Our security teams watch perimeters and track movement over open ground from small field stations with no runway.
They need an electric four-rotor surveillance drone that lifts a camera, holds its place and lands where it took off.

1. Volume: 100 aircraft a year.
2. Take-off mass: 2 kg at most, including a payload of up to 400 g.
3. Endurance: 42 minutes (0.7 h) of hover on one charge, with the full payload.
4. Thrust: at least twice the take-off weight, for gusts and climbs.
5. Size: inside a 1.15 m square with the propellers turning, and no higher than 360 mm standing on the ground.
6. Payload fit: our cameras take four M3 screws from below on a 30 mm square, and hang up to 150 mm under their mount. They plug into a ten-way JST GH socket and draw 0.3 A at battery voltage.
7. Payload care: rotor shake must be kept from the camera, and a torn mount must not drop it.
8. Balance: the aircraft must fly level with anything from no payload to 400 g. Crews may reset it with hand tools.
9. Landing: any one foot must take 40 N sideways, from drifting landings on grass or gravel.
10. Climate: -15 to +55 °C, with dust and spray.
11. Flight aids: satellite positioning, detection of obstacles ahead, height held over rising ground, and live video and control whichever way the aircraft faces.
12. Safety: the motors stay locked until someone arms them at the aircraft, and a radio command stops them.
13. Turnaround: the battery is changed without tools. A damaged motor or arm is changed without soldering.

**Design reasoning**

**What the numbers ask of each rotor**

At 2 kg each rotor carries 2 × 9.81 / 4 = 4.9 N. I size for 15 N each, 60 N in all, which is three times the weight and leaves room if the mass grows. At that thrust a 400 g payload pulls 0.4 × 9.81 × 3 = 12 N on its mount. The other large load is the 40 N at a foot. With the arms' underside 200 mm above the ground, it brings 8 N m to the leg's joint.

**Choosing the discs before the frame**

Hover power falls as the discs grow, so endurance sets the propeller and the 1.15 m square limits it.

| Choice | Option | Result |
|---|---|---|
| Propeller | 15 inch | motor power up by 18/15, to 174 W; 36 minutes at 2 kg |
| | **18 inch** | 145 W; 1,012 mm over the discs |
| | 20 inch, same gap | fits at 1,114 mm, but arms 36 mm longer are 1.4 times as soft |
| Arm | 16 mm square tube, wall 0.7 | half as stiff; 45 Hz on a rigid hub, too near the hover |
| | **20 mm square tube, wall 0.7** | 63 Hz on a rigid hub |
| Hub | one 1.8 mm plate | a 60 mm strip has I = 29 mm⁴, against the arm's 3,100 |
| | **1.0 and 0.8 mm plates, 20 mm apart** | they take the arm's bending as push and pull |

The rotors stand 555 mm apart, 392.5 mm from the centre. With only 20 mm between discs, the blades would strike the corners of the cover, which stand at blade height.

**Keeping the arms off the hover speed**

A rotor hovers at about 39 turns a second at 2 kg. An arm sags 15 × 320³ / (3 × 69,000 × 3,100) = 0.77 mm at full thrust. With 125 g at its end, that gives 63 Hz on a rigid hub, but I estimate only 46 on the real one, too near the loaded hover. Stress at the outer root hole is about 20 MPa, against a yield of 275. A 40 N push at the foot, along the arm, brings 40 × 210 = 8.4 N m and 35 MPa, or about 105 at the hole's edge with a notch factor of 3.

The arms are 6061-T6 tube. Carbon tube would save 214 × (1 - 1.55/2.7) = 91 g over the four and be stiffer, but our shop doesn't cut carbon, and tubes ready cut, drilled and slotted aren't a stock part. That choice costs mass, and I count it below.

At the root, 15 N × 348 mm = 5.2 N m becomes 250 N in each plate. A printed hub core and four keels, bonded between the plates, carry the shear and join hub, nose and tail into one box. Tapped sleeves through each arm take the screws' clamp, so the thin walls aren't crushed.

**Legs and their joints**

Each leg is a bought carbon tube, 6 mm outside and 4 inside. At the socket's mouth 40 N × 174 mm / 17 mm³ = 409 MPa, against a typical 800. The same tube in 6061-T6 would yield at 275. The turned socket holds 23 mm of the leg. Its flange bears on the tube's flat, so a sideways push pulls 8,000 / (2 × 7) = 570 N on each M3 screw. Tightened to 0.6 N m, a screw holds about 1,000 N.

**Drive and battery**

No reducer is needed. The motor gives 0.034 N m an ampere, so the propeller's 0.33 N m at 4,100 rpm takes 10 A. The motor's peak is 0.5 N m at 15 A, and the speed controller is made for 20 A a channel. The motor's own two ball bearings, which the model doesn't draw, carry the thrust.

At 2 kg the aircraft uses 145 W in the motors and 23 W elsewhere: 168 × 0.7 = 118 Wh, or 88% of a 133 Wh pack that weighs 490 g. An 8 Ah pack would add 160 g to an aircraft that is already heavy, so I stay with 6 Ah.

**Payload ahead, battery behind**

The camera hangs under the nose, 195 mm ahead of the centre, and the battery under the tail balances it. Under the centre, the camera would block the way in to the speed controller. The battery tray screws on in four places 32 mm apart, one step for each 130 g of payload. The payload plate hangs on four silicone dampers, and pins through them catch it after 3 mm of stretch.

**Making a hundred sets**

| Pieces | Material | Process, and what it asks |
|---|---|---|
| Lower, upper and payload plates | 6061-T6 sheet, 1, 0.8 and 1 mm | routed, anodised; rounded inside corners |
| Arms | 6061-T6 tube | sawn, jig-drilled, one slot milled |
| Hub core, keels, arm inserts, antenna holders, tray, board guard | PA12 | powder printing; 0.2 to 0.3 mm of play a side |
| Cover | PA12 | powder printing, painted; rails and nut seat built in |
| Leg sockets | 6061-T6 | turned, then milled |
| Motor mounts, propeller plates | 6061-T6 sheet | laser-cut; the mounts' holes finished in a jig |
| Ranger bracket | 5052-H32 sheet | laser-cut, one bend |
| Cover cleats | 6061-T6 | sawn, drilled, tapped |
| Controller carrier | brass C260 | laser-cut; its mass steadies the flight controller |
| Receiver shelf | phenolic laminate | routed |
| Feet; battery pads | EPDM | moulded; cut from sheet |
| Power board, flight controller | FR4 | etched, assembled, coated |

Printing needs no moulds for 100 sets. Motors, propellers, speed controller, computer, radio, receiver, rangers, antennas and battery are bought.

**Wires that let an arm come off**

Three 20 AWG wires run inside each arm, from a socket beside the motor to a plug under the speed controller. That plug is reached through a hatch in the lower plate. The hub core lines the hatch's edge, and each arm's wires are tied to it. Two arms also carry a coaxial lead to a hanging antenna. Supply leads and signal leads have different numbers of ways, so one can't be plugged in for the other. The receiver's lead has 150 mm of slack, so the cover can lie beside the aircraft while it is plugged in.

**Order of assembly and service**

1. Bond inserts and sleeves into the arms; fit wires, motors and legs.
2. Bond hub core and keels to the lower plate, fit the downward ranger, lay in the arms, and close with the upper plate in a flat jig.
3. Lift in the speed controller from below, plug in the arms, and hang the power board and its guard.
4. Fit radio, forward ranger, computer and flight controller.
5. Hang the payload plate and tray, then fit cover, antennas and battery. Propellers go on last.

An arm comes out by four hub screws, a tie and its plug, plus the coaxial lead on two of them. The cover must come off first. For a rear arm the battery tray must too, if it is in its foremost place, because its edge overlaps the head of the inner screw by 0.7 mm.

**Check against the brief**

| Need | Verdict |
|---|---|
| 1. 100 a year | no process needs a larger lot; hours a set and suppliers' deliveries still to be worked out |
| 2. 2 kg with 400 g | **missed**: about 1.87 kg empty, 2.27 kg loaded; 2 kg allows about 130 g of payload |
| 3. 42 minutes with full payload | **missed**: 118 Wh / 198 W = 36 minutes at 2.27 kg; 42 minutes at 2 kg. Both to be tested |
| 4. Twice the weight | 60 / 22.3 = 2.7 at 2.27 kg for up to 5 s, until the current is eased from 36 to 30 A; then about 2.7 × (30 / 36)^(2/3) = 2.4; thrust after that, and on a low pack, to be tested |
| 5. Size | met: 1,012 mm square against 1,150, 321 mm high against 360 |
| 6. Payload fit | met: nuts on a 30 mm square, ten-way socket, 184 mm under the plate for a 150 mm camera, 0.3 A through a 1 A fuse |
| 7. Shake and drop | pins fitted; damping to be tested |
| 8. Balance | centre of mass estimated 6 mm aft without payload and 8 mm ahead with 400 g, where the front rotors give 8 / 278 = 3% more than the mean thrust to keep level; to be tested |
| 9. 40 N at a foot | by calculation 409 MPa in the leg, 91 in the socket, 570 N a screw; the glued joints to be tested |
| 10. Climate | boards coated, power board shut in with drains; loaded hover at 55 °C too near the frame's resonance; the pack's charge at -15 °C to be had from its maker; the rest to be tested |
| 11. Flight aids | receiver, forward and downward rangers and radio fitted; the rangers reach 12 m, so stopping distance, and holding height above that, must be worked out; link to be tested |
| 12. Lockout and stop | arming button on the receiver and stop by radio provided; to be tested |
| 13. Turnaround | met: straps and one plug for the battery; plugs at motor and arm, if spares are stocked with theirs on |

The main weak spot is resonance. On the real hub I estimate the frame's first mode at 46 Hz, against a loaded hover of 42. Thinner air needs faster rotors, so with full payload the two meet near 1,800 m in standard air, and near 500 m at 55 °C. Even at sea level, 55 °C brings the hover to 42 × √(328 / 288) = 45. Propellers must be balanced, and the frame stiffened and then tested before mountain or hot-weather use. Carbon arms of 90 GPa, 72 Hz on a rigid hub, would ease both this and the mass, but only to 1 / √(1/46² - 1/63² + 1/72²) = 49 Hz.

The model that follows still has aluminium arms and plates, and is 270 g too heavy with full payload. Carbon would take 91 g off the arms and 149 × (1 - 1.55/2.7) = 64 g off the lower and upper plates. But a woven plate of the same thickness is no stiffer than aluminium, and the clinched nuts need metal sheet. Before release, a supplier must be found for the carbon arms, the lay-up, thickness and nuts of carbon plates worked out, and the other 270 - 91 - 64 = 115 g found elsewhere, for both the 2 kg and the 42 minutes. The frame's first mode must also be moved clear of the loaded hover at 55 °C; the model still has it too near. Nearly half the give lies in the hub, so its plates and webs must be stiffened too, and any mass that adds must be saved as well.

design.py (build123d, millimetres) builds the pieces and their assembly, and ends with product, the parts list, where each made piece names the folder of its shop programs. Its other words: bodies: what moves as one, the first standing still; joins: how the copies of a body hold; joints: a tree, each at 0 in the pose drawn; cables: drawn only; order: each copy with the way it comes from, and how far; show: about six seconds of the product at work; in_place: wound, tied or threaded where it sits; carries: the load of its use; yearly: how many are made in a year; spec: the ratings, loads, sizes and flows of such a product; drives: what moves each axis; tools: tool points with their payload; balances: it walks, flies, swims or balances. Part 1 of 3:

FILE: design.py
"""2 kg X-frame surveillance quadcopter: square arms between two plates, carbon legs, four outrunners, 18 inch propellers. The nose points to -y."""
import math

from build123d import *


# ---- Screws
M3, M3_CLEAR, M25, M25_CLEAR = 3, 3.2, 2.5, 2.7
SINK_D = 6.8  # seat of an ISO 10642 M3 head
INSERT_D, INSERT_L = 4, 4
NUT_H, WASHER_D, WASHER_T = 4, 7, 0.5
PRESS_NUT, PRESS_NUT_HOLE, PRESS_NUT_SHANK = (6.3, 1.5), 4.2, 0.9  # self-clinching nut M3, for sheet of 1 or more

# ---- Arms: x runs outward from the centre of the aircraft
ARM_ANGLES = (135, 45, -45, -135)  # far left, far right, near right, near left
ROTOR_R = 392.5
ARM, ARM_CORNER, ARM_TIP, ARM_Z = 20, 2.5, 435, 210
TIP_BEVEL, TIP_CAP = 45, 1.5  # the tube's underside runs up to its tip
ARM_WALL, ARM_ROOT = 0.7, 36  # drawn tube
ROOT_BOLTS = (44, 72)
LEG_R, LEG_BOLT = 343.5, 9.5
MOUNT_BOLT = 28.5
LEG_BOLTS = (LEG_R - LEG_BOLT, LEG_R + LEG_BOLT)
MOUNT_BOLTS = (ROTOR_R - MOUNT_BOLT, ROTOR_R + MOUNT_BOLT)
ARM_BOLTS = ROOT_BOLTS + LEG_BOLTS + MOUNT_BOLTS
SLEEVE_D, SLEEVE_HOLE = 5, 5.1  # a tapped sleeve, bonded through the tube, takes each screw's clamp
TIP_SLEEVE_L = ARM / 2  # the outermost one ends in the tube's cap
MR30_W, MR30_H, MR30_PITCH, MR30_GRIP, MR30_DEPTH = 11.5, 5.4, 3.5, 7, 5  # the motors' plugs: standard MR30, over the shroud
ARM_PORT_R, ARM_PORT_OUT, ARM_PORT_CORNER = (LEG_BOLTS[1] + MOUNT_BOLTS[0]) / 2, 1.5, 1.4  # the motor's socket in the tube's side
ANTENNA_R = 165
COAX_HOLE, PEG_HOLE, PEG_X = 5, 2.5, 8
PLAY, PRINT_PLAY = 0.1, 0.2  # a side, at machined and at printed faces
CORE, CORE_CORNER = ARM - 2 * ARM_WALL - 2 * PRINT_PLAY, ARM_CORNER - ARM_WALL  # the inserts in the tube
CORE_SKIN, CORE_L, CORE_BOSS, SKIN = 1, 3, 7.5, 0.8
LEG_BULKHEAD, LEG_BLOCK_L, LEG_WAY = 8, 24, (2.6, 9.4)
ROOT_BULKHEAD, ROOT_WAY = 1.5, (4, 7)  # a coaxial plug passes
LANE = (SLEEVE_D + ARM) / 4 - ARM_WALL / 2  # middle of the wires' way on each side of the sleeves
PHASE_D, PHASE_STEP = 1.5, 1.7
ARM_BOTTOM, ARM_TOP = ARM_Z - ARM / 2, ARM_Z + ARM / 2

# ---- Legs
LEG_D, LEG_WALL, LEG_L = 6, 1, 194
FOOT_D, FOOT_H, FOOT_NECK, FOOT_SOLE = 13, 15, 9, 3
SOCKET_H, SOCKET_D, SOCKET_FLANGE, SOCKET_COLLAR = 26, 10, 4, 12
FLANGE_L, FLANGE_W, FLANGE_CORNER = 26, ARM - 2 * ARM_CORNER, 2  # as wide as the tube's flat
COLLAR_H, SOCKET_RAMP, SOCKET_BORE = 3, 2, LEG_D + 0.1
SOCKET_DEPTH = FOOT_SOLE + LEG_L - (ARM_BOTTOM - SOCKET_H)

# ---- Motor, bought whole and balanced: z = 0 is the top of its mount
MOUNT_T, MOUNT_EAR, MOUNT_BLEND = 3, 10, 4
MOUNT_SLOT, MOUNT_SLOT_R = (6, 4.5), 21  # for lightness
MOTOR_Z = ARM_TOP + MOUNT_T
MOTOR_PCD, PILOT_D, PILOT_H = 25, 12, 0.8  # standard motor face: 4 x M3 on a 25 circle
BASE_T, BASE_SPOKE, BASE_HUB, BASE_H = 5.5, 6, 15, 17.5
STATOR_D, STATOR_BORE, STATOR_Z, STATOR_H, SLOTS = 45, 12, 9, 5, 24
COIL_R, COIL_END, TOOTH_W, YOKE_T = (16.2, 21.5), 1.6, 1.5, 1.6
AIR_GAP, MAGNET_H, POLES = 0.4, 5.5, 28
BELL_D, RING_BORE, RING_Z, RING_H, RING_SEAM = 50, 48.6, 7, 10, 0.2
BELL_RIM, BELL_CONE, BELL_H, BELL_HUB = 2.8, 22, 24, 18
BELL_ROOF, BELL_ROOM, BELL_BOSS, SPOKE_T = 18.3, 46, 5.4, 1.8
SPOKES, SPOKE_W, WINDOW_R, WINDOW_CORNER = 6, 3, (10.5, 22), 2.2
SHAFT_D, SHAFT_PLAY, SHAFT_COLLAR = 4, 0.05, (7, 1)
LEAD_ANGLE, LEAD_R, LEAD_Z = 135, 19, 3.7  # where the phase wires leave the winding
EDGE = 0.3

# ---- Propeller, 18 x 6.1 inch, standard hub: 4 bore, 2 x M3 12 apart
PROP_HUB, PROP_T, PROP_BOLT = 21, 5.5, 6
CAP_D, CAP_T = 25, 1.5
PROP_ANGLES = (60.7, 143.2, 43.7, 128.5)
BLADE = [  # radius, leading edge, trailing edge, their heights over the hub's middle, thickness
    (5, 8.8, 8.8, 0, 0, 4.8), (15, 9.2, 9, 0.2, -0.3, 4.6), (25, 9.7, 9.7, 0.8, -1.3, 4.2), (35, 11, 12.5, 1.4, -3.2, 3.8),
    (45, 12.3, 17, 1.8, -5.5, 3.5), (55, 13.3, 21.2, 2, -7.4, 3.3), (65, 14, 24.3, 2, -8.6, 3.1), (77, 14.6, 26.5, 2, -9.4, 3),
    (92, 15, 27, 1.9, -9.4, 2.8), (110, 15.1, 25, 1.6, -7.4, 2.5), (130, 14.9, 22, 1.3, -5.7, 2.3), (150, 14.5, 18.6, 1, -4.4, 2),
    (170, 14, 15.2, 0.8, -3.4, 1.8), (188, 13.2, 12.2, 0.6, -2.7, 1.6), (203, 12.3, 9.9, 0.4, -2.3, 1.4), (214, 11.1, 8.3, 0.3, -1.9, 1.2),
    (221, 9.3, 7.2, 0.2, -1.6, 1), (225.6, 6.5, 6.3, 0, -1.4, 0.9), (228.6, 2, 5, -0.5, -1.3, 0.7)]

# ---- Plates
PLATE, DECK_T, SHELF_T = 1, 0.8, 1.5
PLATE_CORNER = 4
LOWER_Z, DECK_Z = ARM_BOTTOM - PLATE, ARM_TOP + DECK_T
LOWER_W, LOWER_NOSE, NOSE_CORNER = 96, -233, 12
TAIL_W, LOWER_TAIL, HUB_W, HUB_YS, TAIL_FLARE = 62, 176, 120, (-68, 60), 12
TRUSS_X, TRUSS_YS, TRUSS_RIB, TRUSS_CORNER = 18.5, range(56, 177, 24), 4, 2.5  # a zigzag of ribs closes the tail against twist
HATCH, HATCH_CORNER = 52, 14  # in the lower plate: the motors are plugged in through it, and the speed controller drops out
LEAD_HOLE, LEAD_BORE, LEAD_FLANGE = 12, 10, 15  # grommets in the plates, which let a signal plug through
POST_X, NOSE_POST_Y, TAIL_POST_Y = 42, -146, 152  # standoffs keep the plates from peeling off the keels
DAMPER_X, DAMPER_YS, DAMPER_HOLE, DAMPER_BORE, DAMPER_H, DAMPER_LIP = 35, (-220, -170), 6, 4, 14, 1.5
PIN_D, PIN_NECK, PIN_HEAD, PIN_HEAD_T, PIN_TRAVEL = 3, 2.4, 9, 1, 3  # anti-drop pins through the dampers
PAYLOAD_Z, PAYLOAD_Y = LOWER_Z - DAMPER_H - PLATE, sum(DAMPER_YS) / 2
PAYLOAD_W, PAYLOAD_L, TONGUE_W, TONGUE_L, PAYLOAD_BOLT = 84, 64, 46, 17, 15
PORT_BOX, PORT_PLACE, PORT_BOLT, PORT_LEAD_X = (18, 16, 6), (31, -136), (6, 3), 5  # the payload's socket

# ---- Hub core and keels: shear webs, bonded between the plates with flexible epoxy, make one box of hub, tail and nose
WEB_H, WEB_FLANGE, PEG_D = ARM - PLAY, 3, M25_CLEAR - 2 * PRINT_PLAY
KEEL_BOND, KEEL_LAND = 0.5, 30  # a thick bond line under the deck lets the nylon grow from a land in the middle
KEEL_H = ARM - KEEL_BOND
HUB_WEB_R, HUB_WEB_L, HUB_WEB_T, HUB_WAY, HUB_WAY_Z = 33, 34, 1.4, (15, 6), 15  # a web between each two arms, with a way for leads and air
KEEL_END_H, KEEL_PEG, KEEL_VENT, KEEL_VENT_XS = 4, 10, 8, (44, 58)
TAIL_KEEL_X, TAIL_KEEL_Y, TAIL_KEEL_L, TAIL_KEEL_FULL = 27, 44, 130, 112
NOSE_KEEL_X, NOSE_KEEL_Y, NOSE_KEEL_L, NOSE_KEEL_FULL, NOSE_KEEL_TOE = 53.5, -70, 142, 86, 5  # their ends run out as rims on the nose plate
LINER_T, LINER_DROP = 1.2, 1  # the core lines the hatch
LINER_R = HATCH / 2 - PRINT_PLAY - LINER_T
SADDLE_W, SADDLE_H, SADDLE_FOOT = 6, 9.5, 1.5  # a tongue that each arm's wires are tied to
TIE_W, TIE_T, TIE_HEAD = 2.5, 1, (3.5, 4.5, 4)
TIE_Z = ARM_BOTTOM - SADDLE_H + SADDLE_FOOT + TIE_W / 2

# ---- Cover: z = 0 is the deck
COVER_W, COVER_H, COVER_WALL = 120, 34.5, 0.8
RIB_YS, RIB_H = (-95, -50, -5), 3
COVER_SECTION = [(COVER_W / 2, 19), (57.5, 25.5), (47, 32), (45, 32), (43, COVER_H)]
COVER_END, COVER_TOP_END, COVER_CORNER, COVER_BLEND, SHOULDER_R = 158, 143, 11, 6, 7
NOSE_W, NOSE_Y, NOSE_LEAN, NOSE_BEVEL = 78, -164, 2, (7, 1.5)
EYE_W, EYE_H, EYE_Z = 33, 13, 16.5
RECESS_W, RECESS_Y, RECESS_Z = 58, 45, 10.5
SHELF_Z, SHELF_YS, SHELF_SCREW_Y, RAIL_W, RAIL_T, SHELF_PLAY = 22, (104, 146), 109, 3, 1, 0.3
CURB, CURB_H = (22, 9), 5  # round the receiver's cables, under the shelf
PAD_W, PAD_Y, PAD_H, MAST_Y = 46, 4, 1, 25
CLEAT_Y, CLEAT_SCREW_Z, COVER_SLOT = 108, 4.5, (4.8, 3.6)
CLEAT_W, CLEAT_L, CLEAT_H, CLEAT_BOLT, CLEAT_LEAD = 6, 17, 8, 5, 0.8
CLEAT_X = COVER_W / 2 - COVER_WALL - CLEAT_W / 2

# ---- Antennas: SMA, 1/4-36; the stub is SSMA, 10-36
SMA_D, SMA_PITCH, SMA_HEX, SMA_FLANGE, SSMA_D = 6.35, 0.706, 8, 2, 4.83
SMA_FRONT, SMA_REAR, SMA_TAIL, SMA_GRIP = 8, 5, 7.5, 5  # from the face that the jack bears with; thread in the antenna
SMA_HOLE = SMA_D + 2 * PRINT_PLAY
HOLDER_L, HOLDER_W, HOLDER_H, HOLDER_FLOOR = 22, 13, 8, 1.5
JACK_Z = ARM_BOTTOM - HOLDER_H
MAST_D, MAST_FOOT, MAST_H = 30, 33, 65
HEAD_D, HEAD_H, STALK_D, STALK_L = 29, 18, 4.2, 91

# ---- Units and boards
RADIO_W, RADIO_L, RADIO_H, RADIO_Y, RADIO_BOLT = 48, 54, 16, -202, (20, 22)
RADIO_PORT_X, RADIO_PORT_Z, RADIO_COAX_Z, RADIO_FEED_Z, STUB_X = 17, 5, 12, 7, -21
COOLER_W, COOLER_L, COOLER_H, COOLER_BASE, COOLER_Y, COOLER_BOLT = 27, 44, 9.5, 1, -2, 17.5  # under the radio
FIN_T, FIN_PITCH, FINS = 0.4, 2.4, 12
RECEIVER_W, RECEIVER_L, RECEIVER_H, RECEIVER_Y = 43, 41, 10, 134.5
RECEIVER_BOLT, RECEIVER_PORT = (15, -11), (-6, 6)
RANGER_W, RANGER_H, RANGER_L, RANGER_BOLT, RANGER_Y, DOWN_RANGER_Y = 26, 18, 13, 15, -147.5, -135
BRACKET_T, BRACKET_W, BRACKET_H, BRACKET_FOOT, BRACKET_BOLT = 1, 38, 22, 14, (12, 9)
PCB, ESC_POST = 1.6, 8
ESC_Z = ARM_TOP - ESC_POST - PCB  # the speed controller hangs under the deck, between the arms
ESC, ESC_BOLT, ESC_PORT, ESC_TAB, ESC_FEED_Y, MR30_R = 38, 10, 22.5, (12, 26), -23.5, 14  # 20 square pattern
POWER_SIDE, POWER_Y, POWER_BOLT, POWER_POST, BOARD_CORNER = 62, -81, 26.5, 12, 3
POWER_Z = LOWER_Z - POWER_POST - PCB  # the power board hangs under the lower plate
GUARD_H, GUARD_WALL, GUARD_BOSS, GUARD_PLAY, DRAIN_D = 3.5, 0.8, 7, 0.3, 2.5
XT60_W, XT60_H, XT60_L, XT60_PITCH, XT60_GRIP = 15.6, 8.2, 16, 7.2, 8
INLET_Y, OUTLET_Y, OUTLET_MOUTH = -18, 19, 35  # on the power board
PILOT_SIDE, PILOT_BOLT = 54, 21  # flight controller
# Board and brass carrier stand on four soft mounts, and bounce and rock well below the rotors' hover
BALL_D, BALL_H, BALL_WALL, BALL_HOLE, BALL_X = 14, 9, 0.5, 4, 14
CARRIER_SIDE, CARRIER_T, CARRIER_WINDOW, CLINCH_D, PILOT_POST = 52, 1, (18, 40), 4.2, 4
CARRIER_Z = DECK_Z + BALL_H
PILOT_Z = CARRIER_Z + PILOT_POST
COMPUTER_W, COMPUTER_L, COMPUTER_Y, COMPUTER_BOLT, COMPUTER_POST = 65, 30, -124, (29, 11.5), 6
COMPUTER_Z = DECK_Z + COMPUTER_POST
CHIP_Y, CHIP_H, SINK, SINK_H, FAN_H = 3, 1.4, 25, 12, 6  # the processor faces down; its sink and fan reach into the open bay: 7 K/W
GH_PITCH, GH_ENDS, GH_H, GH_L = 1.25, 3.3, 4.2, 4.2  # JST GH sockets
GH_PLUG_ENDS, GH_PLUG_H, GH_DEPTH, GH_GRIP = 1.1, 3, 3, 2.5
SHROUD, TIGHT = 0.8, 0.03  # wall of a power socket, and how much larger a plug is than its socket

# ---- Battery
PACK_W, PACK_L, PACK_H = 74, 78, 48
TRIM_X, TRIM_PITCH, TRIM_STEPS = 21, 32, 3  # the tray is screwed on one step further aft for each 130 g of payload
PACK_Y = 74  # without payload
TRAY_T, TRAY_BOSS, TRAY_RISE, TRAY_SEAT, TRAY_WINDOW = 1.6, 10, 3, 2.3, (26, 60)
FENCE_H, FENCE_T, FENCE_PLAY, FENCE_GAP, FENCE_LEAD = 12, 1.4, 0.3, 48, 0.6
PAD_T, PAD_STRIP, PAD_X = 1.5, (8, 68), 30
STRAP_W, STRAP_T, STRAP_Y = 16, 1, TRIM_PITCH / 2
TRAY_Z = LOWER_Z - TRAY_RISE
PACK_Z = TRAY_Z - TRAY_T - PAD_T - PACK_H

ON_FLOOR = (Align.CENTER, Align.CENTER, Align.MIN)
HANGING = (Align.CENTER, Align.CENTER, Align.MAX)
FLIP = Rot(180, 0, 0)


def corners(x, y, centre=0):
    return [(sx * x, centre + sy * y) for sy in (-1, 1) for sx in (-1, 1)]


def pair(x, y):
    return [(-x, y), (x, y)]


def along_arm(radii):
    return [(r, 0) for r in radii]


def from_above(places, z):
    return [Pos(x, y, z) for x, y in places]


def from_below(places, z):
    return [Pos(x, y, z) * FLIP for x, y in places]


def polar(r, angle):
    return r * math.cos(math.radians(angle)), r * math.sin(math.radians(angle))


def both_sides(half):
    """The corners of an outline that is symmetric about x = 0, from those of its right half."""
    return [*half, *[(-x, y) for x, y in reversed(half)]]


HUB_HOLES = [polar(r, a) for a in ARM_ANGLES for r in ROOT_BOLTS]
POSTS = pair(POST_X, NOSE_POST_Y) + pair(TRIM_X, TAIL_POST_Y)
TRIM_HOLES = [p for step in range(-1, TRIM_STEPS + 1) for p in pair(TRIM_X, PACK_Y + step * TRIM_PITCH)]
TRAY_HOLES = pair(TRIM_X, -TRIM_PITCH) + pair(TRIM_X, 0)
PORT_HOLES = [(PORT_PLACE[0] + x, PORT_PLACE[1] + y) for x, y in pair(*PORT_BOLT)]
ESC_HOLES = [polar(ESC_BOLT * math.sqrt(2), a) for a in (0, 90, 180, 270)]
POWER_HOLES = corners(POWER_BOLT, POWER_BOLT, POWER_Y)
RADIO_HOLES = corners(*RADIO_BOLT, RADIO_Y)
DAMPERS = [p for y in DAMPER_YS for p in pair(DAMPER_X, y)]
PILOT_HOLES, BALL_HOLES = corners(PILOT_BOLT, PILOT_BOLT), corners(BALL_X, BALL_X)
COOLER_HOLES = [(0, -COOLER_BOLT), (0, COOLER_BOLT)]
TAIL_KEELS = [Location((x, y, ARM_BOTTOM), (0, 0, 90)) for x, y in pair(TAIL_KEEL_X, TAIL_KEEL_Y)]
NOSE_KEELS = [Location((x, y, ARM_BOTTOM), (0, 0, -90 - math.copysign(NOSE_KEEL_TOE, x))) for x, y in pair(NOSE_KEEL_X, NOSE_KEEL_Y)]
KEEL_HOLES = [tuple((keel * Pos(x, 0, 0)).position)[:2] for keels, length in ((TAIL_KEELS, TAIL_KEEL_L), (NOSE_KEELS, NOSE_KEEL_L))
              for keel in keels for x in (KEEL_PEG, length - 2 * KEEL_PEG)]
COMPUTER_HOLES = corners(*COMPUTER_BOLT, COMPUTER_Y)
CLEATS = corners(CLEAT_X, CLEAT_Y)
CLEAT_HOLES = [(x, y + dy) for x, y in CLEATS for dy in (-CLEAT_BOLT, CLEAT_BOLT)]
BRACKET_HOLES = pair(BRACKET_BOLT[0], RANGER_Y + BRACKET_T - BRACKET_BOLT[1])
RECEIVER_HOLES = pair(RECEIVER_BOLT[0], RECEIVER_Y + RECEIVER_BOLT[1])
MOTOR_HOLES = [polar(MOTOR_PCD / 2, a) for a in (0, 90, 180, 270)]

# Windows in the plates, for air, cables and lightness: middle, width and length
LOWER_WINDOWS = [((0, COMPUTER_Y + 5), 26, 10), ((0, RADIO_Y + 1), 30, 52)]
UPPER_WINDOWS = [*[(p, 21, 38) for p in corners(40.5, 24, CLEAT_Y)], ((0, -68), 36, 32), ((0, -114), 44, 44)]
RISER_X, RISER_Y, RADIO_LEAD, NOSE_LEAD, ESC_LEAD = 43, -68, (-39, COMPUTER_Y), (-29, -134), (-43, 3.5)
PORT_LEAD = (PORT_PLACE[0] + PORT_LEAD_X, -119.5)
LOWER_LEADS, UPPER_LEADS = [*pair(RISER_X, RISER_Y), NOSE_LEAD, PORT_LEAD], [*pair(RISER_X, RISER_Y), RADIO_LEAD, ESC_LEAD]

# Sockets at the boards' edges: place of the mouth, the way it faces, and its number of ways
PORT_INSET, PORT_X, POWER_PORT_Y = 0.8, 7, 14
FIVE_VOLT_WAYS, THROTTLE_WAYS = 7, 5  # these leads fit none of the six-way signal sockets
PILOT_EDGE, POWER_EDGE = PILOT_SIDE / 2 - PORT_INSET, POWER_SIDE / 2 - PORT_INSET
PILOT_PORTS = {"power": (PORT_X, -PILOT_EDGE, -90, FIVE_VOLT_WAYS), "computer": (-PORT_X, -PILOT_EDGE, -90, 6), "front ranger": (PILOT_EDGE, -PORT_X, 0, 6),
               "radio": (PILOT_EDGE, PORT_X, 0, 6), "receiver": (RECEIVER_PORT[0], PILOT_EDGE, 90, 10),
               "motors": (-PILOT_EDGE, PORT_X, 180, THROTTLE_WAYS), "down ranger": (-PILOT_EDGE, -PORT_X, 180, 6)}
POWER_PORTS = {"pilot": (POWER_EDGE, POWER_PORT_Y, 0, FIVE_VOLT_WAYS), "computer": (-POWER_EDGE, POWER_PORT_Y, 180, FIVE_VOLT_WAYS),
               "radio": (-PORT_X, -POWER_EDGE, -90, 4), "payload": (PORT_X, -POWER_EDGE, -90, 4)}
COMPUTER_PORTS = {"power": (-18, COMPUTER_L / 2, 90, FIVE_VOLT_WAYS), "pilot": (0, COMPUTER_L / 2, 90, 6), "payload": (18, COMPUTER_L / 2, 90, 6),
                  "radio": (-COMPUTER_W / 2, 0, 180, 6)}
GH_KINDS = {2: "Fan", 4: "Supply", THROTTLE_WAYS: "Throttle", 6: "Signal", FIVE_VOLT_WAYS: "Five-volt", 10: "Receiver"}


def mouth(x, y, angle, *_):
    """A signal socket on a board's top: z points out of its mouth."""
    return Location((x, y, PCB + GH_H / 2), (0, 0, angle + 90)) * Rot(90, 0, 0)


def plug_section(ways):
    return GH_PITCH * ways + GH_PLUG_ENDS, GH_PLUG_H


# ======================================================================== Airframe
def arm_port():
    with BuildSketch(mode=Mode.PRIVATE) as port:
        RectangleRounded(MR30_H + 2 * PLAY, MR30_W + 2 * PLAY, ARM_PORT_CORNER)
    return port.sketch


def tip_plane(out=0):
    """The slanted end of the tube, or a plane that far outside it."""
    return Plane((ARM_TIP + out, 0, ARM / 2), z_dir=(math.cos(math.radians(TIP_BEVEL)), 0, -math.sin(math.radians(TIP_BEVEL))))


def arm_tube(antenna):
    with BuildPart() as arm:
        with BuildSketch(Plane.YZ.offset(ARM_ROOT)):
            RectangleRounded(ARM, ARM, ARM_CORNER)
            RectangleRounded(ARM - 2 * ARM_WALL, ARM - 2 * ARM_WALL, ARM_CORNER - ARM_WALL, mode=Mode.SUBTRACT)
        extrude(amount=ARM_TIP + ARM - ARM_ROOT)
        split(bisect_by=tip_plane(), keep=Keep.BOTTOM)
        with Locations(*[(x, 0) for x in ARM_BOLTS]):
            Hole(SLEEVE_HOLE / 2)
        with BuildSketch(Plane.XZ), Locations((ARM_PORT_R, 0)):
            add(arm_port())
        extrude(amount=-ARM / 2, mode=Mode.SUBTRACT)
        if antenna:
            with Locations((ANTENNA_R, 0, -ARM / 2)):
                Hole(COAX_HOLE / 2, 2 * ARM_WALL)
                with Locations(*pair(PEG_X, 0)):
                    Hole(PEG_HOLE / 2, 2 * ARM_WALL)
    return arm.part


def make_arm():
    return arm_tube(antenna=False)


def make_antenna_arm():
    return arm_tube(antenna=True)


def tube_insert(bolts, bulkheads, way):
    """Bulkheads (middle, thickness) that fill the tube, on a spine with a boss round each sleeve. The wires pass on both sides of the bosses."""
    with BuildPart(mode=Mode.PRIVATE) as insert:
        for x, thick in bulkheads:
            with BuildSketch(Plane.YZ.offset(x)):
                RectangleRounded(CORE, CORE, CORE_CORNER)
            chamfer(extrude(amount=thick / 2, both=True).edges().filter_by(Plane.YZ), EDGE)
        with BuildSketch():
            with Locations((sum(bolts) / 2, 0)):
                Rectangle(bolts[1] - bolts[0], SKIN)
            with Locations(*along_arm(bolts)):
                Circle(CORE_BOSS / 2)
        extrude(amount=CORE / 2, both=True)
        with Locations(*along_arm(bolts)):
            Hole(SLEEVE_D / 2 + PRINT_PLAY)
        extrude(wire_ways(way), ARM_TIP, mode=Mode.SUBTRACT)
    return insert.part


def wire_ways(way):
    with BuildSketch(Plane.YZ, mode=Mode.PRIVATE) as ways, Locations(*pair(LANE, 0)):
        RectangleRounded(*way, 1)
    return ways.sketch


def make_root_insert():
    """Keeps the tube square between the plates, holds both root sleeves, and keeps the wires off the tube's edge."""
    with BuildPart() as insert:
        add(tube_insert(ROOT_BOLTS, [(x, ROOT_BULKHEAD) for x in ROOT_BOLTS], ROOT_WAY))
        with Locations((ARM_ROOT, 0)):
            Box(ROOT_BOLTS[0] - ARM_ROOT - CORE_BOSS / 2 + EDGE, SKIN, CORE, align=(Align.MIN, Align.CENTER, Align.CENTER))
        with BuildSketch(Plane.YZ.offset(ARM_ROOT)):  # collar that stops on the tube's end
            RectangleRounded(ARM - 2 * PRINT_PLAY, ARM - 2 * PRINT_PLAY, ARM_CORNER)
        extrude(amount=-CORE_SKIN)
        extrude(wire_ways(ROOT_WAY), ARM_ROOT, mode=Mode.SUBTRACT)
    return insert.part


def make_leg_block():
    """Backs the tube's walls over the leg's flange and holds both its sleeves. It is pushed in from the tip, pinned by the sleeves, and bonded all round."""
    return tube_insert(LEG_BOLTS, [(LEG_R + side * (LEG_BLOCK_L - LEG_BULKHEAD) / 2, LEG_BULKHEAD) for side in (-1, 1)], LEG_WAY)


def make_tip_insert():
    """A slanted cap that closes the tube, with a boss for the motor's outer sleeve."""
    seat, boss = ARM / 2 - TIP_SLEEVE_L, WASHER_D / 2 + 2 * PRINT_PLAY
    with BuildPart(mode=Mode.PRIVATE) as spigot:
        with BuildSketch(Plane.YZ.offset(ARM_TIP)):
            RectangleRounded(CORE, CORE, CORE_CORNER)
            RectangleRounded(CORE - 2 * SKIN, CORE - 2 * SKIN, CORE_CORNER - SKIN, mode=Mode.SUBTRACT)
        extrude(amount=-2 * ARM)
        split(bisect_by=tip_plane(-CORE_L))
    with BuildPart() as insert:
        with BuildSketch(Plane.YZ.offset(ARM_TIP)):
            RectangleRounded(ARM, ARM, ARM_CORNER)
        extrude(amount=2 * ARM, both=True)
        split(bisect_by=tip_plane())
        add(spigot.part)
        with Locations((MOUNT_BOLTS[1], 0, CORE / 2)):
            Cylinder(boss + SKIN, CORE, align=HANGING)
        split(bisect_by=tip_plane(TIP_CAP), keep=Keep.BOTTOM)
        split(bisect_by=Plane.YZ.offset(ARM_TIP + SKIN), keep=Keep.BOTTOM)
        with Locations((MOUNT_BOLTS[1], 0, seat)):
            Cylinder(boss, ARM, align=HANGING, mode=Mode.SUBTRACT)
            Hole(SLEEVE_D / 2 + PRINT_PLAY)
    return insert.part


def shear_web(profile, thick=SKIN):
    """An I section that stands on z = 0: a thin web in a rim, with these corners along x."""
    with BuildPart(mode=Mode.PRIVATE) as web:
        with BuildSketch(Plane.XZ) as side:
            Polygon(*profile, align=None)
        extrude(amount=WEB_FLANGE / 2, both=True)
        with BuildSketch(Plane.XZ.offset(thick / 2), Plane.XZ.offset(-WEB_FLANGE - thick / 2)):
            add(side.sketch_local)
            offset(amount=-SKIN, kind=Kind.INTERSECTION)
        extrude(amount=WEB_FLANGE, mode=Mode.SUBTRACT)
    return web.part


def keel(length, full, vents=()):
    """Full height as far as the deck reaches; two pegs place it on the lower plate."""
    with BuildPart() as web:
        add(shear_web([(0, 0), (length, 0), (length, KEEL_END_H), (full, KEEL_H), (0, KEEL_H)]))
        with Locations((full / 2, 0, KEEL_H)):
            Box(KEEL_LAND, WEB_FLANGE, WEB_H - KEEL_H, align=ON_FLOOR)
        with Locations((KEEL_PEG, 0), (length - 2 * KEEL_PEG, 0)):
            Cylinder(PEG_D / 2, PLATE - PRINT_PLAY, align=HANGING)
        chamfer(web.edges().group_by(Axis.Z)[0], EDGE)
        for x in vents:
            with Locations(Plane.XZ), Locations((x, WEB_H / 2)):
                Hole(KEEL_VENT / 2)
    return web.part


def make_tail_keel():
    return keel(TAIL_KEEL_L, TAIL_KEEL_FULL)


def make_nose_keel():
    return keel(NOSE_KEEL_L, NOSE_KEEL_FULL, KEEL_VENT_XS)


def make_hub_core():
    """Four webs tie the arms' roots together. Its floor lines the hatch's edge all round, and hangs a saddle under it for each arm's wires."""
    liner, half = HATCH - 2 * PRINT_PLAY, HUB_WEB_L / 2
    with BuildPart(mode=Mode.PRIVATE) as web:
        add(shear_web([(-half, 0), (half, 0), (half, WEB_H), (-half, WEB_H)], HUB_WEB_T))
        with BuildSketch(Plane.XZ), Locations((0, HUB_WAY_Z)):
            SlotOverall(*HUB_WAY)
        extrude(amount=WEB_FLANGE, both=True, mode=Mode.SUBTRACT)
    with BuildPart() as core:
        with BuildSketch():
            RegularPolygon(HUB_WEB_R + WEB_FLANGE / 2, 8, major_radius=False, rotation=22.5)
        extrude(amount=SKIN)
        with BuildSketch():
            RectangleRounded(liner, liner, HATCH_CORNER - PRINT_PLAY, rotation=45)
        extrude(amount=-PLATE - LINER_DROP)
        with BuildSketch():
            RectangleRounded(2 * LINER_R, 2 * LINER_R, HATCH_CORNER - PRINT_PLAY - LINER_T, rotation=45)
        extrude(amount=ARM, both=True, mode=Mode.SUBTRACT)
        chamfer(core.faces().sort_by(Axis.Z)[-1].inner_wires()[0].edges(), EDGE)
        with PolarLocations(LINER_R + LINER_T / 2, 4, 45), Locations((0, -LANE, -SADDLE_H)):
            Box(LINER_T, SADDLE_W, SADDLE_H, align=ON_FLOOR)
            Box(LINER_T, SADDLE_W + 2 * SADDLE_FOOT, SADDLE_FOOT, align=ON_FLOOR)  # a foot keeps the tie on
        with PolarLocations(HUB_WEB_R, 4), Locations(Rot(0, 0, 90)):
            add(web.part)
    return core.part


def truss_windows(ys):
    """The triangles between the ribs of a zigzag along the tail."""
    zigzag = [(TRUSS_X * (-1) ** k, y) for k, y in enumerate(ys)]
    with BuildSketch(mode=Mode.PRIVATE) as windows:
        for k in range(len(ys) - 2):
            with BuildSketch():
                Polygon(*zigzag[k:k + 3][::(-1) ** (k + 1)], align=None)
                offset(amount=-TRUSS_RIB / 2, kind=Kind.INTERSECTION)
        fillet(windows.vertices(), TRUSS_CORNER)
    return windows.sketch


def flat_plate(outline, windows, holes, thick=PLATE):
    """A routed plate: windows as (middle, width, length), holes as {diameter: places}."""
    with BuildPart() as plate:
        with BuildSketch():
            add(outline)
            for middle, width, length in windows:
                with Locations(middle):
                    RectangleRounded(width, length, min(PLATE_CORNER, min(width, length) / 2 - 0.2), mode=Mode.SUBTRACT)
        extrude(amount=thick)
        for d, places in holes.items():
            with Locations(*places):
                Hole(d / 2)
    return plate.part


def make_lower_plate():
    side, hub, tail, (near, far) = LOWER_W / 2, HUB_W / 2, TAIL_W / 2, HUB_YS
    with BuildSketch() as outline:
        Polygon(*both_sides([(side, LOWER_NOSE), (side, -COVER_END), (hub, near), (hub, far), (tail + TAIL_FLARE, far), (tail, far + TAIL_FLARE), (tail, LOWER_TAIL)]), align=None)
        fillet([v for v in outline.vertices() if v.Y > LOWER_NOSE + 1], PLATE_CORNER)
        fillet(outline.vertices().group_by(Axis.Y)[0], NOSE_CORNER)
        RectangleRounded(HATCH, HATCH, HATCH_CORNER, rotation=45, mode=Mode.SUBTRACT)
        add(truss_windows(TRUSS_YS), mode=Mode.SUBTRACT)
    return flat_plate(outline.sketch, LOWER_WINDOWS, {M3_CLEAR: HUB_HOLES + POSTS + POWER_HOLES + RADIO_HOLES, PRESS_NUT_HOLE: TRIM_HOLES, DAMPER_HOLE: DAMPERS,
                                                      M25_CLEAR: pair(RANGER_BOLT, DOWN_RANGER_Y) + PORT_HOLES + KEEL_HOLES, LEAD_HOLE: LOWER_LEADS})


def cover_plan(width, length, inset=0):
    """A rectangle with cut corners, blended."""
    with BuildSketch(mode=Mode.PRIVATE) as plan:
        Rectangle(width, length)
        chamfer(plan.vertices(), COVER_CORNER - inset * (2 - math.sqrt(2)))
        fillet(plan.vertices(), COVER_BLEND - inset)
    return plan.sketch


def make_upper_plate():
    with BuildSketch() as outline:
        add(cover_plan(COVER_W, 2 * COVER_END))
        Rectangle(NOSE_W, -NOSE_Y, align=(Align.CENTER, Align.MAX))
        fillet([v for v in outline.vertices() if abs(abs(v.X) - NOSE_W / 2) < 0.01], 1.5)
        add(truss_windows(TRUSS_YS[:-1]), mode=Mode.SUBTRACT)
    key_holes = POWER_HOLES  # a hex key reaches the screws of the power board's standoffs through them
    return flat_plate(outline.sketch, UPPER_WINDOWS, {M3_CLEAR: HUB_HOLES + POSTS + ESC_HOLES + CLEAT_HOLES + BRACKET_HOLES + key_holes,
                                                      BALL_HOLE: BALL_HOLES, M25_CLEAR: COMPUTER_HOLES, LEAD_HOLE: UPPER_LEADS}, DECK_T)


def make_battery_tray():
    """The pack goes up into it from below, between four corner stops, and two straps draw it against the pads."""
    room_w, room_l = PACK_W + 2 * FENCE_PLAY, PACK_L + 2 * FENCE_PLAY
    with BuildPart() as tray:
        with BuildSketch():
            RectangleRounded(room_w + 2 * FENCE_T, room_l + 2 * FENCE_T, FENCE_T)
        extrude(amount=-TRAY_T - FENCE_H)
        with Locations((0, 0, -TRAY_T)):
            Box(room_w, room_l, FENCE_H, align=HANGING, mode=Mode.SUBTRACT)
        chamfer(tray.faces().sort_by(Axis.Z)[0].inner_wires()[0].edges(), FENCE_LEAD)
        with Locations((0, 0, -TRAY_T)):  # way for the pack's leads and for a finger
            Box(FENCE_GAP, 2 * PACK_L, FENCE_H, align=HANGING, mode=Mode.SUBTRACT)
        with BuildSketch():  # window, and notches that guide the straps
            RectangleRounded(*TRAY_WINDOW, PLATE_CORNER)
            with Locations(*pair(PACK_W / 2 + FENCE_T, 0)):
                Rectangle(2 * FENCE_T, 2 * STRAP_Y + STRAP_W + 2)
        extrude(amount=-TRAY_T - FENCE_H, mode=Mode.SUBTRACT)
        with Locations((0, 0, -TRAY_T)), Locations(*TRAY_HOLES):
            Cylinder(TRAY_BOSS / 2, TRAY_T + TRAY_RISE, align=ON_FLOOR)
        with Locations(*from_below(TRAY_HOLES, -TRAY_T)):
            CounterBoreHole(M3_CLEAR / 2 + PRINT_PLAY, WASHER_D / 2 + 2 * PRINT_PLAY, TRAY_SEAT)
    return tray.part


def make_battery_pad():
    with BuildPart() as pad:
        with BuildSketch():
            RectangleRounded(*PAD_STRIP, 2)
        extrude(amount=PAD_T)
    return pad.part


def make_payload_plate():
    front = -PAYLOAD_L / 2
    with BuildSketch() as outline:
        Polygon(*both_sides([(7, front - TONGUE_L), (TONGUE_W / 2 - 3, front - 8), (TONGUE_W / 2, front), (PAYLOAD_W / 2, front), (PAYLOAD_W / 2, -front)]), align=None)
        fillet([v for v in outline.vertices() if v.Y > front - 1], PLATE_CORNER)
        fillet([v for v in outline.vertices() if v.Y < front - 7], 14)
    windows = [((0, 0), 22, 22), *[(p, 11, 4.4) for p in pair(9, front - 5.5)], ((0, front - 12.5), 10, 3.6), *[(p, 14, 32) for p in pair(29, 0)]]
    return flat_plate(outline.sketch, windows, {PRESS_NUT_HOLE: corners(PAYLOAD_BOLT, PAYLOAD_BOLT), DAMPER_HOLE: [(x, y - PAYLOAD_Y) for x, y in DAMPERS]})


def make_receiver_shelf():
    with BuildSketch() as outline:
        with Locations((0, sum(SHELF_YS) / 2)):
            RectangleRounded(RECESS_W - 2 * SHELF_PLAY, SHELF_YS[1] - SHELF_YS[0], 2)
    windows = [((0, RECEIVER_Y), 32, 12), ((0, RECEIVER_Y + RECEIVER_BOLT[1] - 2), 20, 8)]  # under the receiver
    return flat_plate(outline.sketch, windows, {M3_CLEAR: [(0, SHELF_SCREW_Y)], M25_CLEAR: RECEIVER_HOLES}, SHELF_T)


# ======================================================================== Cover
UNDER = -5  # the cover's outlines run on below the deck


def cover_section(inset):
    with BuildSketch(mode=Mode.PRIVATE) as across:
        Polygon(*both_sides([(COVER_W / 2, UNDER), *COVER_SECTION]), align=None)
        fillet([v for v in across.vertices() if v.Y > 0 and abs(v.X) >= COVER_SECTION[1][0]], SHOULDER_R)
        if inset:
            offset(amount=-inset, kind=Kind.INTERSECTION)
    return across.sketch


def cover_form(inset):
    """The faceted body with its nose, less the recess at the tail; with an inset, the room inside it."""
    slope = (COVER_END - COVER_TOP_END) / COVER_H
    with BuildPart() as form:
        for z in (UNDER, COVER_H - UNDER):  # sloping ends with cut corners
            with BuildSketch(Plane.XY.offset(z)):
                add(cover_plan(COVER_W + 0.4 - 2 * inset, 2 * (COVER_END - slope * z - inset * math.hypot(1, slope)), inset))
        loft(ruled=True)
        with BuildSketch(Plane.XZ):
            add(cover_section(inset))
        extrude(amount=COVER_END + 10, both=True, mode=Mode.INTERSECT)
        with BuildSketch(Plane.YZ):
            Polygon((NOSE_Y, UNDER), (0, UNDER), (0, COVER_H), (NOSE_Y + NOSE_LEAN + NOSE_BEVEL[0], COVER_H),
                    (NOSE_Y + NOSE_LEAN, COVER_H - NOSE_BEVEL[1]), (NOSE_Y, 0), align=None)
            if inset:
                offset(amount=-inset, kind=Kind.INTERSECTION)
        extrude(amount=NOSE_W / 2 - inset, both=True)
        with Locations((0, RECESS_Y - inset, RECESS_Z - inset)):
            Box(RECESS_W + 2 * inset, COVER_END, COVER_H, align=(Align.CENTER, Align.MIN, Align.MIN), mode=Mode.SUBTRACT)
        split(bisect_by=Plane.XY.offset(-inset))
    return form.part


def make_cover():
    rail_l = SHELF_YS[1] - RECESS_Y
    with BuildPart() as cover:
        add(cover_form(0))
        add(cover_form(COVER_WALL), mode=Mode.SUBTRACT)
        with BuildSketch(*[Plane.XZ.offset(-y) for y in RIB_YS]):  # ribs, which stand on the deck
            add(cover_section(COVER_WALL / 2))
            add(cover_section(RIB_H), mode=Mode.SUBTRACT)
            Rectangle(COVER_W, -2 * UNDER, align=(Align.CENTER, Align.MAX), mode=Mode.SUBTRACT)
        extrude(amount=COVER_WALL / 2, both=True)
        with BuildSketch(Plane.XY.offset(COVER_H)):  # pad of the satellite antenna
            with Locations((0, (PAD_Y + RECESS_Y - 1) / 2)):
                RectangleRounded(PAD_W, RECESS_Y - 1 - PAD_Y, 2)
        extrude(amount=PAD_H)
        with BuildSketch(Plane.XY.offset(COVER_H - COVER_WALL)), Locations((0, MAST_Y)):  # keeps the jack's nut from turning
            Circle(SMA_HEX - 1)
            RegularPolygon(SMA_HEX / 2 + PRINT_PLAY, 6, major_radius=False, mode=Mode.SUBTRACT)
        extrude(amount=-SMA_FLANGE)
        with Locations((0, MAST_Y, COVER_H)):
            Hole(SMA_HOLE / 2, 3)
        with BuildSketch(Plane.XZ.offset(-RECESS_Y)):  # rails that the shelf slides between
            with Locations(*[p for z in (SHELF_Z - RAIL_T / 2, SHELF_Z + SHELF_T + SHELF_PLAY + RAIL_T / 2) for p in pair((RECESS_W - RAIL_W) / 2, z)]):
                Rectangle(RAIL_W, RAIL_T)
            with Locations(*pair(RECESS_W / 2 + COVER_WALL, SHELF_Z + (SHELF_T + SHELF_PLAY) / 2)):  # a rib backs them inside the wall
                Rectangle(2 * COVER_WALL, SHELF_T + SHELF_PLAY + 2 * RAIL_T)
        extrude(amount=-rail_l)
        with Locations((0, SHELF_SCREW_Y, RECESS_Z)):
            Cylinder(INSERT_D + 0.5, SHELF_Z - RECESS_Z, align=ON_FLOOR)
        with Locations((0, SHELF_SCREW_Y, SHELF_Z)):
            Hole(INSERT_D / 2, INSERT_L + 2)
        with BuildSketch(Plane.XY.offset(RECESS_Z)), Locations((0, RECEIVER_Y)):  # a curb keeps the rain out of the cables' way
            SlotOverall(CURB[0] + 2 * RAIL_T, CURB[1] + 2 * RAIL_T)
        extrude(amount=CURB_H)
        with BuildSketch(Plane.XY.offset(RECESS_Z - COVER_WALL)), Locations((0, RECEIVER_Y)):
            SlotOverall(*CURB)
        extrude(amount=COVER_WALL + CURB_H, mode=Mode.SUBTRACT)
        with BuildSketch(Plane.XZ.offset(-NOSE_Y)):  # the ranger's window
            with Locations((0, EYE_Z)):
                SlotOverall(EYE_W, EYE_H)
        extrude(amount=-4, mode=Mode.SUBTRACT)
        with BuildSketch(Plane.YZ):
            with Locations(*pair(CLEAT_Y, CLEAT_SCREW_Z)):
                SlotOverall(*COVER_SLOT)
        extrude(amount=COVER_W, both=True, mode=Mode.SUBTRACT)
    return cover.part


CLEAT_SECTION = both_sides([(CLEAT_W / 2, 0), (CLEAT_W / 2, CLEAT_H - CLEAT_LEAD), (CLEAT_W / 2 - CLEAT_LEAD, CLEAT_H)])


def make_cover_cleat():
    with BuildPart() as cleat:
        with BuildSketch(Plane.XZ):
            Polygon(*CLEAT_SECTION, align=None)
        extrude(amount=CLEAT_L / 2, both=True)
        with Locations((0, -CLEAT_BOLT), (0, CLEAT_BOLT)):
            Hole(M3 / 2)
        with Locations(Plane((0, 0, CLEAT_SCREW_Z), z_dir=(1, 0, 0))):
            Hole(M3 / 2)
    return cleat.part


def make_ranger_bracket():
    with BuildPart() as bracket:
        with BuildSketch(Plane.YZ) as side:
            Polygon((0, 0), (0, BRACKET_H), (-BRACKET_T, BRACKET_H), (-BRACKET_T, BRACKET_T), (-BRACKET_FOOT, BRACKET_T), (-BRACKET_FOOT, 0), align=None)
            fillet(side.vertices().sort_by_distance((0, 0, 0))[1], BRACKET_T)
            fillet(side.vertices().sort_by_distance((0, 0, 0))[0], 2 * BRACKET_T)
        extrude(amount=BRACKET_W / 2, both=True)
        fillet(bracket.edges().filter_by(Axis.Y).group_by(Axis.Z)[-1] + bracket.edges().filter_by(Axis.Z).group_by(Axis.Y)[0], 2)
        with Locations(*pair(BRACKET_BOLT[0], -BRACKET_BOLT[1])):
            Hole(M3_CLEAR / 2)
        with Locations(Plane.XZ), Locations(*pair(RANGER_BOLT, EYE_Z)):
            Hole(M25_CLEAR / 2)
    return bracket.part

# ======================================================================== Legs and antenna holders
def make_leg():
    with BuildPart() as leg:
        with BuildSketch():
            Circle(LEG_D / 2)
            Circle(LEG_D / 2 - LEG_WALL, mode=Mode.SUBTRACT)
        extrude(amount=LEG_L)
    return leg.part


def socket_flange():
    with BuildSketch(mode=Mode.PRIVATE) as flange:
        RectangleRounded(FLANGE_L, FLANGE_W, FLANGE_CORNER)
    return flange.sketch


# The stem from its mouth up to the flange: diameter, and height over the mouth
STEM_L = SOCKET_H - SOCKET_FLANGE
STEM = [(SOCKET_COLLAR - 2 * EDGE, 0), (SOCKET_COLLAR, EDGE), (SOCKET_COLLAR, COLLAR_H), (SOCKET_D, COLLAR_H + SOCKET_RAMP), (SOCKET_D, STEM_L - 2 * SOCKET_RAMP),
        (SOCKET_COLLAR, STEM_L)]


def make_leg_socket():
    """A landing with 1 m/s of drift pushes the foot aside with 40 N, 8 N m: 90 MPa in the stem, and 570 N on each screw.

    The flange's rim bears beside the tube's wall, on the leg block; each sleeve hangs on its bond in the block and on the washer on top."""
    with BuildPart() as socket:
        extrude(socket_flange(), -SOCKET_FLANGE)
        with BuildSketch(Plane.XZ):
            Polygon((0, -SOCKET_FLANGE), (0, -SOCKET_H), *[(d / 2, z - SOCKET_H) for d, z in STEM], align=None)
        revolve(axis=Axis.Z)
        with Locations(Plane((0, 0, -SOCKET_H), z_dir=(0, 0, -1))):
            CounterSinkHole(SOCKET_BORE / 2, SOCKET_BORE / 2 + EDGE, SOCKET_DEPTH, 90)
        with Locations(*pair(LEG_BOLT, 0)):
            Hole(M3_CLEAR / 2)
    return socket.part


def make_foot():
    with BuildPart() as foot:
        with Locations((0, 0, FOOT_D / 2)):
            Sphere(FOOT_D / 2)
            Cone(FOOT_NECK / 2 + 0.3, FOOT_NECK / 2, FOOT_H - FOOT_D / 2, align=ON_FLOOR)
        with Locations((0, 0, FOOT_H)):
            CounterSinkHole(LEG_D / 2 + 0.02, LEG_D / 2 + 0.5, FOOT_H - FOOT_SOLE, 90)
    return foot.part


def make_antenna_holder():
    with BuildPart() as holder:
        with BuildSketch():
            SlotOverall(HOLDER_L, HOLDER_W)
        with BuildSketch(Plane.XY.offset(-HOLDER_H)):
            SlotOverall(HOLDER_W + 1, HOLDER_W - 2)
        loft()
        with Locations(*pair(PEG_X, 0)):
            Cylinder(PEG_HOLE / 2 - PRINT_PLAY, ARM_WALL + 0.5, align=ON_FLOOR)
        chamfer(holder.edges().group_by(Axis.Z)[-1], EDGE)
        with BuildSketch():  # keeps the jack's nut from turning
            RegularPolygon(SMA_HEX / 2 + PRINT_PLAY, 6, major_radius=False)
        extrude(amount=HOLDER_FLOOR - HOLDER_H, mode=Mode.SUBTRACT)
        Hole(SMA_HOLE / 2)
    return holder.part


# ======================================================================== Motor
def mount_outline():
    with BuildSketch(mode=Mode.PRIVATE) as outline:
        SlotCenterToCenter(2 * MOUNT_BOLT, MOUNT_EAR)
        SlotCenterToCenter(MOTOR_PCD, MOUNT_EAR, rotation=90)
        fillet([v for v in outline.vertices() if math.hypot(v.X, v.Y) < MOUNT_EAR], MOUNT_BLEND)
        with Locations(*pair(MOUNT_SLOT_R, 0)):
            SlotOverall(*MOUNT_SLOT, mode=Mode.SUBTRACT)
    return outline.sketch


def make_motor_mount():
    with BuildPart() as mount:
        extrude(mount_outline(), -MOUNT_T)
        CounterSinkHole(PILOT_D / 2, PILOT_D / 2 + EDGE, None, 90)
        with Locations(*pair(MOUNT_BOLT, 0)):
            Hole(M3_CLEAR / 2)
        with Locations(Plane((0, 0, -MOUNT_T), z_dir=(0, 0, -1))), Locations(*MOTOR_HOLES):
            CounterSinkHole(M3_CLEAR / 2, SINK_D / 2, None, 90)
    return mount.part


def make_motor_base():
    bore, pilot, neck = SHAFT_D / 2 + SHAFT_PLAY, (PILOT_D - PLAY) / 2, STATOR_BORE / 2
    with BuildPart() as base:
        with BuildSketch(Plane.XZ):
            Polygon((bore, -PILOT_H), (pilot - EDGE, -PILOT_H), (pilot, EDGE - PILOT_H), (pilot, 0), (BASE_HUB / 2, 0), (BASE_HUB / 2, STATOR_Z),
                    (neck, STATOR_Z), (neck, BASE_H - EDGE), (neck - EDGE, BASE_H), (bore, BASE_H), align=None)
        revolve(axis=Axis.Z)
        with BuildSketch():
            SlotCenterToCenter(MOTOR_PCD, BASE_SPOKE)
            SlotCenterToCenter(MOTOR_PCD, BASE_SPOKE, rotation=90)
            Circle(pilot, mode=Mode.SUBTRACT)
        extrude(amount=BASE_T)
        with Locations(*MOTOR_HOLES):
            Hole(M3 / 2)
    return base.part


def bell_window():
    """The opening between two spokes, about +x."""
    with BuildSketch() as window:
        apex = SPOKE_W / 2 / math.sin(math.pi / SPOKES)
        x, y = polar(BELL_D, 180 / SPOKES)
        Polygon((apex, 0), (apex + x, -y), (apex + x, y), align=None)
        Circle(WINDOW_R[1], mode=Mode.INTERSECT)
        Circle(WINDOW_R[0], mode=Mode.SUBTRACT)
        fillet([v for v in window.vertices() if abs(v.Y) > 0.01], WINDOW_CORNER)
    return window.sketch


def make_bell():
    """The spoked top, and under its seam the steel ring that carries the magnets."""
    bore, rim, rim_z = SHAFT_D / 2, BELL_D / 2, RING_Z + RING_H
    with BuildPart() as bell:
        with BuildSketch(Plane.XZ):
            Polygon((bore, BASE_H), (BELL_BOSS / 2, BASE_H), (BELL_BOSS / 2, BELL_ROOF), (BELL_HUB / 2, BELL_ROOF), (BELL_HUB / 2, BELL_CONE - SPOKE_T),
                    (BELL_ROOM / 2, BELL_ROOF), (RING_BORE / 2, rim_z + 0.6), (RING_BORE / 2, RING_Z), (rim, RING_Z),
                    (rim, rim_z - RING_SEAM), (rim - RING_SEAM, rim_z), (rim, rim_z + RING_SEAM), (rim, rim_z + BELL_RIM - EDGE),
                    (rim - EDGE, rim_z + BELL_RIM), (BELL_HUB / 2, BELL_CONE), (BELL_HUB / 2, BELL_H - EDGE), (BELL_HUB / 2 - EDGE, BELL_H), (bore, BELL_H), align=None)
        revolve(axis=Axis.Z)
        with BuildSketch(Plane.XY.offset(BELL_ROOF)):
            with PolarLocations(0, SPOKES):
                add(bell_window())
        extrude(amount=BELL_H, mode=Mode.SUBTRACT)
        with Locations(*pair(PROP_BOLT, 0)):
            Hole(M3 / 2)
    return bell.part


SHAFT_TOP = BELL_H + PROP_T + CAP_T


def make_shaft():
    with BuildPart() as shaft:
        with Locations((0, 0, -PILOT_H)):
            Cylinder(SHAFT_D / 2, SHAFT_TOP + PILOT_H, align=ON_FLOOR)
            Cylinder(SHAFT_COLLAR[0] / 2, SHAFT_COLLAR[1], align=HANGING)  # its retainer
        chamfer(shaft.edges().group_by(Axis.Z)[-1], EDGE)
    return shaft.part


def make_propeller_plate():
    with BuildPart() as cap:
        Cylinder(CAP_D / 2, CAP_T, align=ON_FLOOR)
        Hole(SHAFT_D / 2 + PLAY)
        with Locations(*pair(PROP_BOLT, 0)):
            Hole(M3_CLEAR / 2)
    return cap.part


def make_stator_core():
    with BuildPart() as core:
        with BuildSketch():
            Circle(STATOR_D / 2)
            Circle(COIL_R[1] + 0.2, mode=Mode.SUBTRACT)
            with PolarLocations(STATOR_D / 2, SLOTS, 180 / SLOTS):
                Rectangle(4, 1.3, mode=Mode.SUBTRACT)
            with PolarLocations(sum(COIL_R) / 2, SLOTS):
                Rectangle(COIL_R[1] - COIL_R[0] + 1, TOOTH_W)
            Circle(COIL_R[0] - 0.3)
            Circle(COIL_R[0] - 0.3 - YOKE_T, mode=Mode.SUBTRACT)
            with PolarLocations(0, 3):  # spokes and hub
                Rectangle(2 * COIL_R[0] - YOKE_T, TOOTH_W)
            Circle(STATOR_BORE / 2 + 1)
            Circle(STATOR_BORE / 2, mode=Mode.SUBTRACT)
        extrude(amount=STATOR_H)
    return core.part


def make_stator_winding():
    with BuildPart(mode=Mode.PRIVATE) as coil:
        for r, width in zip(COIL_R, (3.7, 5)):
            with BuildSketch(Plane.YZ.offset(r)), Locations((0, STATOR_H / 2)):
                SlotOverall(STATOR_H + 2 * COIL_END, width, rotation=90)
        loft()
        Box(STATOR_D, TOOTH_W, STATOR_H, align=ON_FLOOR, mode=Mode.SUBTRACT)
    with BuildPart() as winding:
        with PolarLocations(0, SLOTS):
            add(coil.part)
        with BuildSketch(Plane.XY.offset(STATOR_H + 0.1)):  # the wires that link the coils
            Circle(COIL_R[0] + 0.5)
            Circle(COIL_R[0] - 3.5, mode=Mode.SUBTRACT)
        extrude(amount=0.5)
        with Locations(Rot(0, 0, LEAD_ANGLE) * Pos(LEAD_R, 0, LEAD_Z - STATOR_Z - 1)):  # the three soldered tails
            Box(5, 6, STATOR_Z - COIL_END - LEAD_Z + 1.5, align=(Align.MAX, Align.CENTER, Align.MIN))
    return winding.part


def make_magnet_set():
    inner = STATOR_D / 2 + AIR_GAP
    with BuildPart() as magnets:
        with BuildSketch():
            Circle(RING_BORE / 2)
            Circle(inner, mode=Mode.SUBTRACT)
        extrude(amount=MAGNET_H + 0.4)
        with PolarLocations(inner, POLES):  # gaps between the magnets, which hang in a thin cage
            Box(RING_BORE - STATOR_D, 1, MAGNET_H, align=ON_FLOOR, mode=Mode.SUBTRACT)
    return magnets.part


def aerofoil(radius, lead, trail, z_lead, z_trail, thick):
    """A cambered section of the blade along +x; its leading edge faces -y."""
    camber = 0.035 * (lead + trail) * min(max(radius - 15, 0) / 40, 1)
    sides = []
    for way in (1, -1):
        points = []
        for s in (0, 0.02, 0.08, 0.2, 0.35, 0.55, 0.75, 0.9, 1):
            half = 1.3 * thick * math.sqrt(s) * (1 - s) + 0.15 * s
            points.append((radius, -lead + s * (lead + trail), PROP_T / 2 + z_lead + s * (z_trail - z_lead) + 4 * camber * s * (1 - s) + way * half))
        sides.append(points)
    skin = Edge.make_spline(sides[0][::-1] + sides[1][1:], parameters=list(range(17)))
    return Face(Wire([skin, Edge.make_line(sides[1][-1], sides[0][-1])]))


def make_clockwise_propeller():
    with BuildPart(mode=Mode.PRIVATE) as blade:
        loft([aerofoil(*row) for row in BLADE])
    with BuildPart() as propeller:
        Cylinder(PROP_HUB / 2, PROP_T, align=ON_FLOOR)
        with PolarLocations(0, 2):
            add(blade.part)
        Hole(SHAFT_D / 2)
        with Locations(*pair(PROP_BOLT, 0)):
            Hole(M3_CLEAR / 2)
    return propeller.part


def make_anticlockwise_propeller():
    with BuildPart() as propeller:
        add(mirror(make_clockwise_propeller(), Plane.XZ, mode=Mode.PRIVATE))
    return propeller.part


# ======================================================================== Boards
def bare_board(side, bolt, hole):
    with BuildPart() as board:
        with BuildSketch():
            RectangleRounded(side, side, BOARD_CORNER)
        extrude(amount=PCB)
        with Locations(*corners(bolt, bolt)):
            Hole(hole / 2)
    return board.part


def make_power_board():
    with BuildPart() as board:
        add(bare_board(POWER_SIDE, POWER_BOLT, M3_CLEAR))
        for y, d in ((INLET_Y, 4.5), (OUTLET_Y, 2.7)):  # pins of the XT60 sockets
            with Locations(*pair(XT60_PITCH / 2, y)):
                Hole(d / 2)
    return board.part


def make_board_guard():
    """Shuts the power board in under the lower plate, against spray, dirt and shorts."""
    margin, skirt = GUARD_PLAY + GUARD_WALL, PCB + POWER_POST - GUARD_PLAY
    with BuildPart() as guard:
        with BuildSketch(Plane.XY.offset(-GUARD_H)):
            RectangleRounded(POWER_SIDE + 2 * margin, POWER_SIDE + 2 * margin, BOARD_CORNER + margin)
        extrude(amount=GUARD_H + skirt)
        offset(amount=-GUARD_WALL, openings=guard.faces().sort_by(Axis.Z)[-1])
        with Locations(*corners(POWER_BOLT, POWER_BOLT)):
            Cylinder(GUARD_BOSS / 2, GUARD_H, align=HANGING)
            Hole(M3_CLEAR / 2 + PRINT_PLAY)
        with BuildSketch():  # the battery's socket, and drains
            with Locations((0, INLET_Y)):
                RectangleRounded(XT60_W + 2, XT60_H + 2, 1)
            with PolarLocations(POWER_BOLT + 2, 4):
                Circle(DRAIN_D / 2)
        extrude(amount=-GUARD_H, mode=Mode.SUBTRACT)
        with BuildSketch(Plane.XY.offset(PCB - GUARD_PLAY)):  # notches for the plugs
            for x, y, angle, ways in POWER_PORTS.values():
                with Locations((x, y)):
                    Rectangle(6, plug_section(ways)[0] + 3, rotation=angle)
            with Locations((0, POWER_SIDE / 2)):
                Rectangle(XT60_W + 2, 6)
        extrude(amount=skirt, mode=Mode.SUBTRACT)
    return guard.part


def make_flight_controller():
    return bare_board(PILOT_SIDE, PILOT_BOLT, M3_CLEAR)


def carrier_outline():
    with BuildSketch(mode=Mode.PRIVATE) as outline:
        RectangleRounded(CARRIER_SIDE, CARRIER_SIDE, BOARD_CORNER)
        with PolarLocations(0, 2, 0, 180):
            RectangleRounded(*CARRIER_WINDOW, BOARD_CORNER, mode=Mode.SUBTRACT)
        fillet([v for v in outline.vertices() if math.hypot(v.X, v.Y) < BALL_X], 1)
        with Locations(*BALL_HOLES):
            Circle(BALL_HOLE / 2, mode=Mode.SUBTRACT)
    return outline.sketch


def make_controller_carrier():
    """Its mass lies at its rim and its mounts inboard, so that the board rocks as slowly as it bounces."""
    with BuildPart() as carrier:
        extrude(carrier_outline(), CARRIER_T)
        with Locations(*PILOT_HOLES):
            Hole(CLINCH_D / 2)
    return carrier.part


# ======================================================================== Bought units
def gh_socket(ways):
    with BuildPart(mode=Mode.PRIVATE) as socket:
        Box(GH_PITCH * ways + GH_ENDS, GH_H, GH_L, align=HANGING)
        Box(*plug_section(ways), GH_DEPTH, align=HANGING, mode=Mode.SUBTRACT)
    return socket.part


def gh_plug(ways):
    with BuildPart() as plug:
        with Locations((0, 0, -GH_DEPTH)):
            Box(*[size + TIGHT for size in plug_section(ways)], GH_DEPTH + GH_GRIP, align=ON_FLOOR)
        chamfer(plug.edges().group_by(Axis.Z)[0], EDGE)
    return plug.part
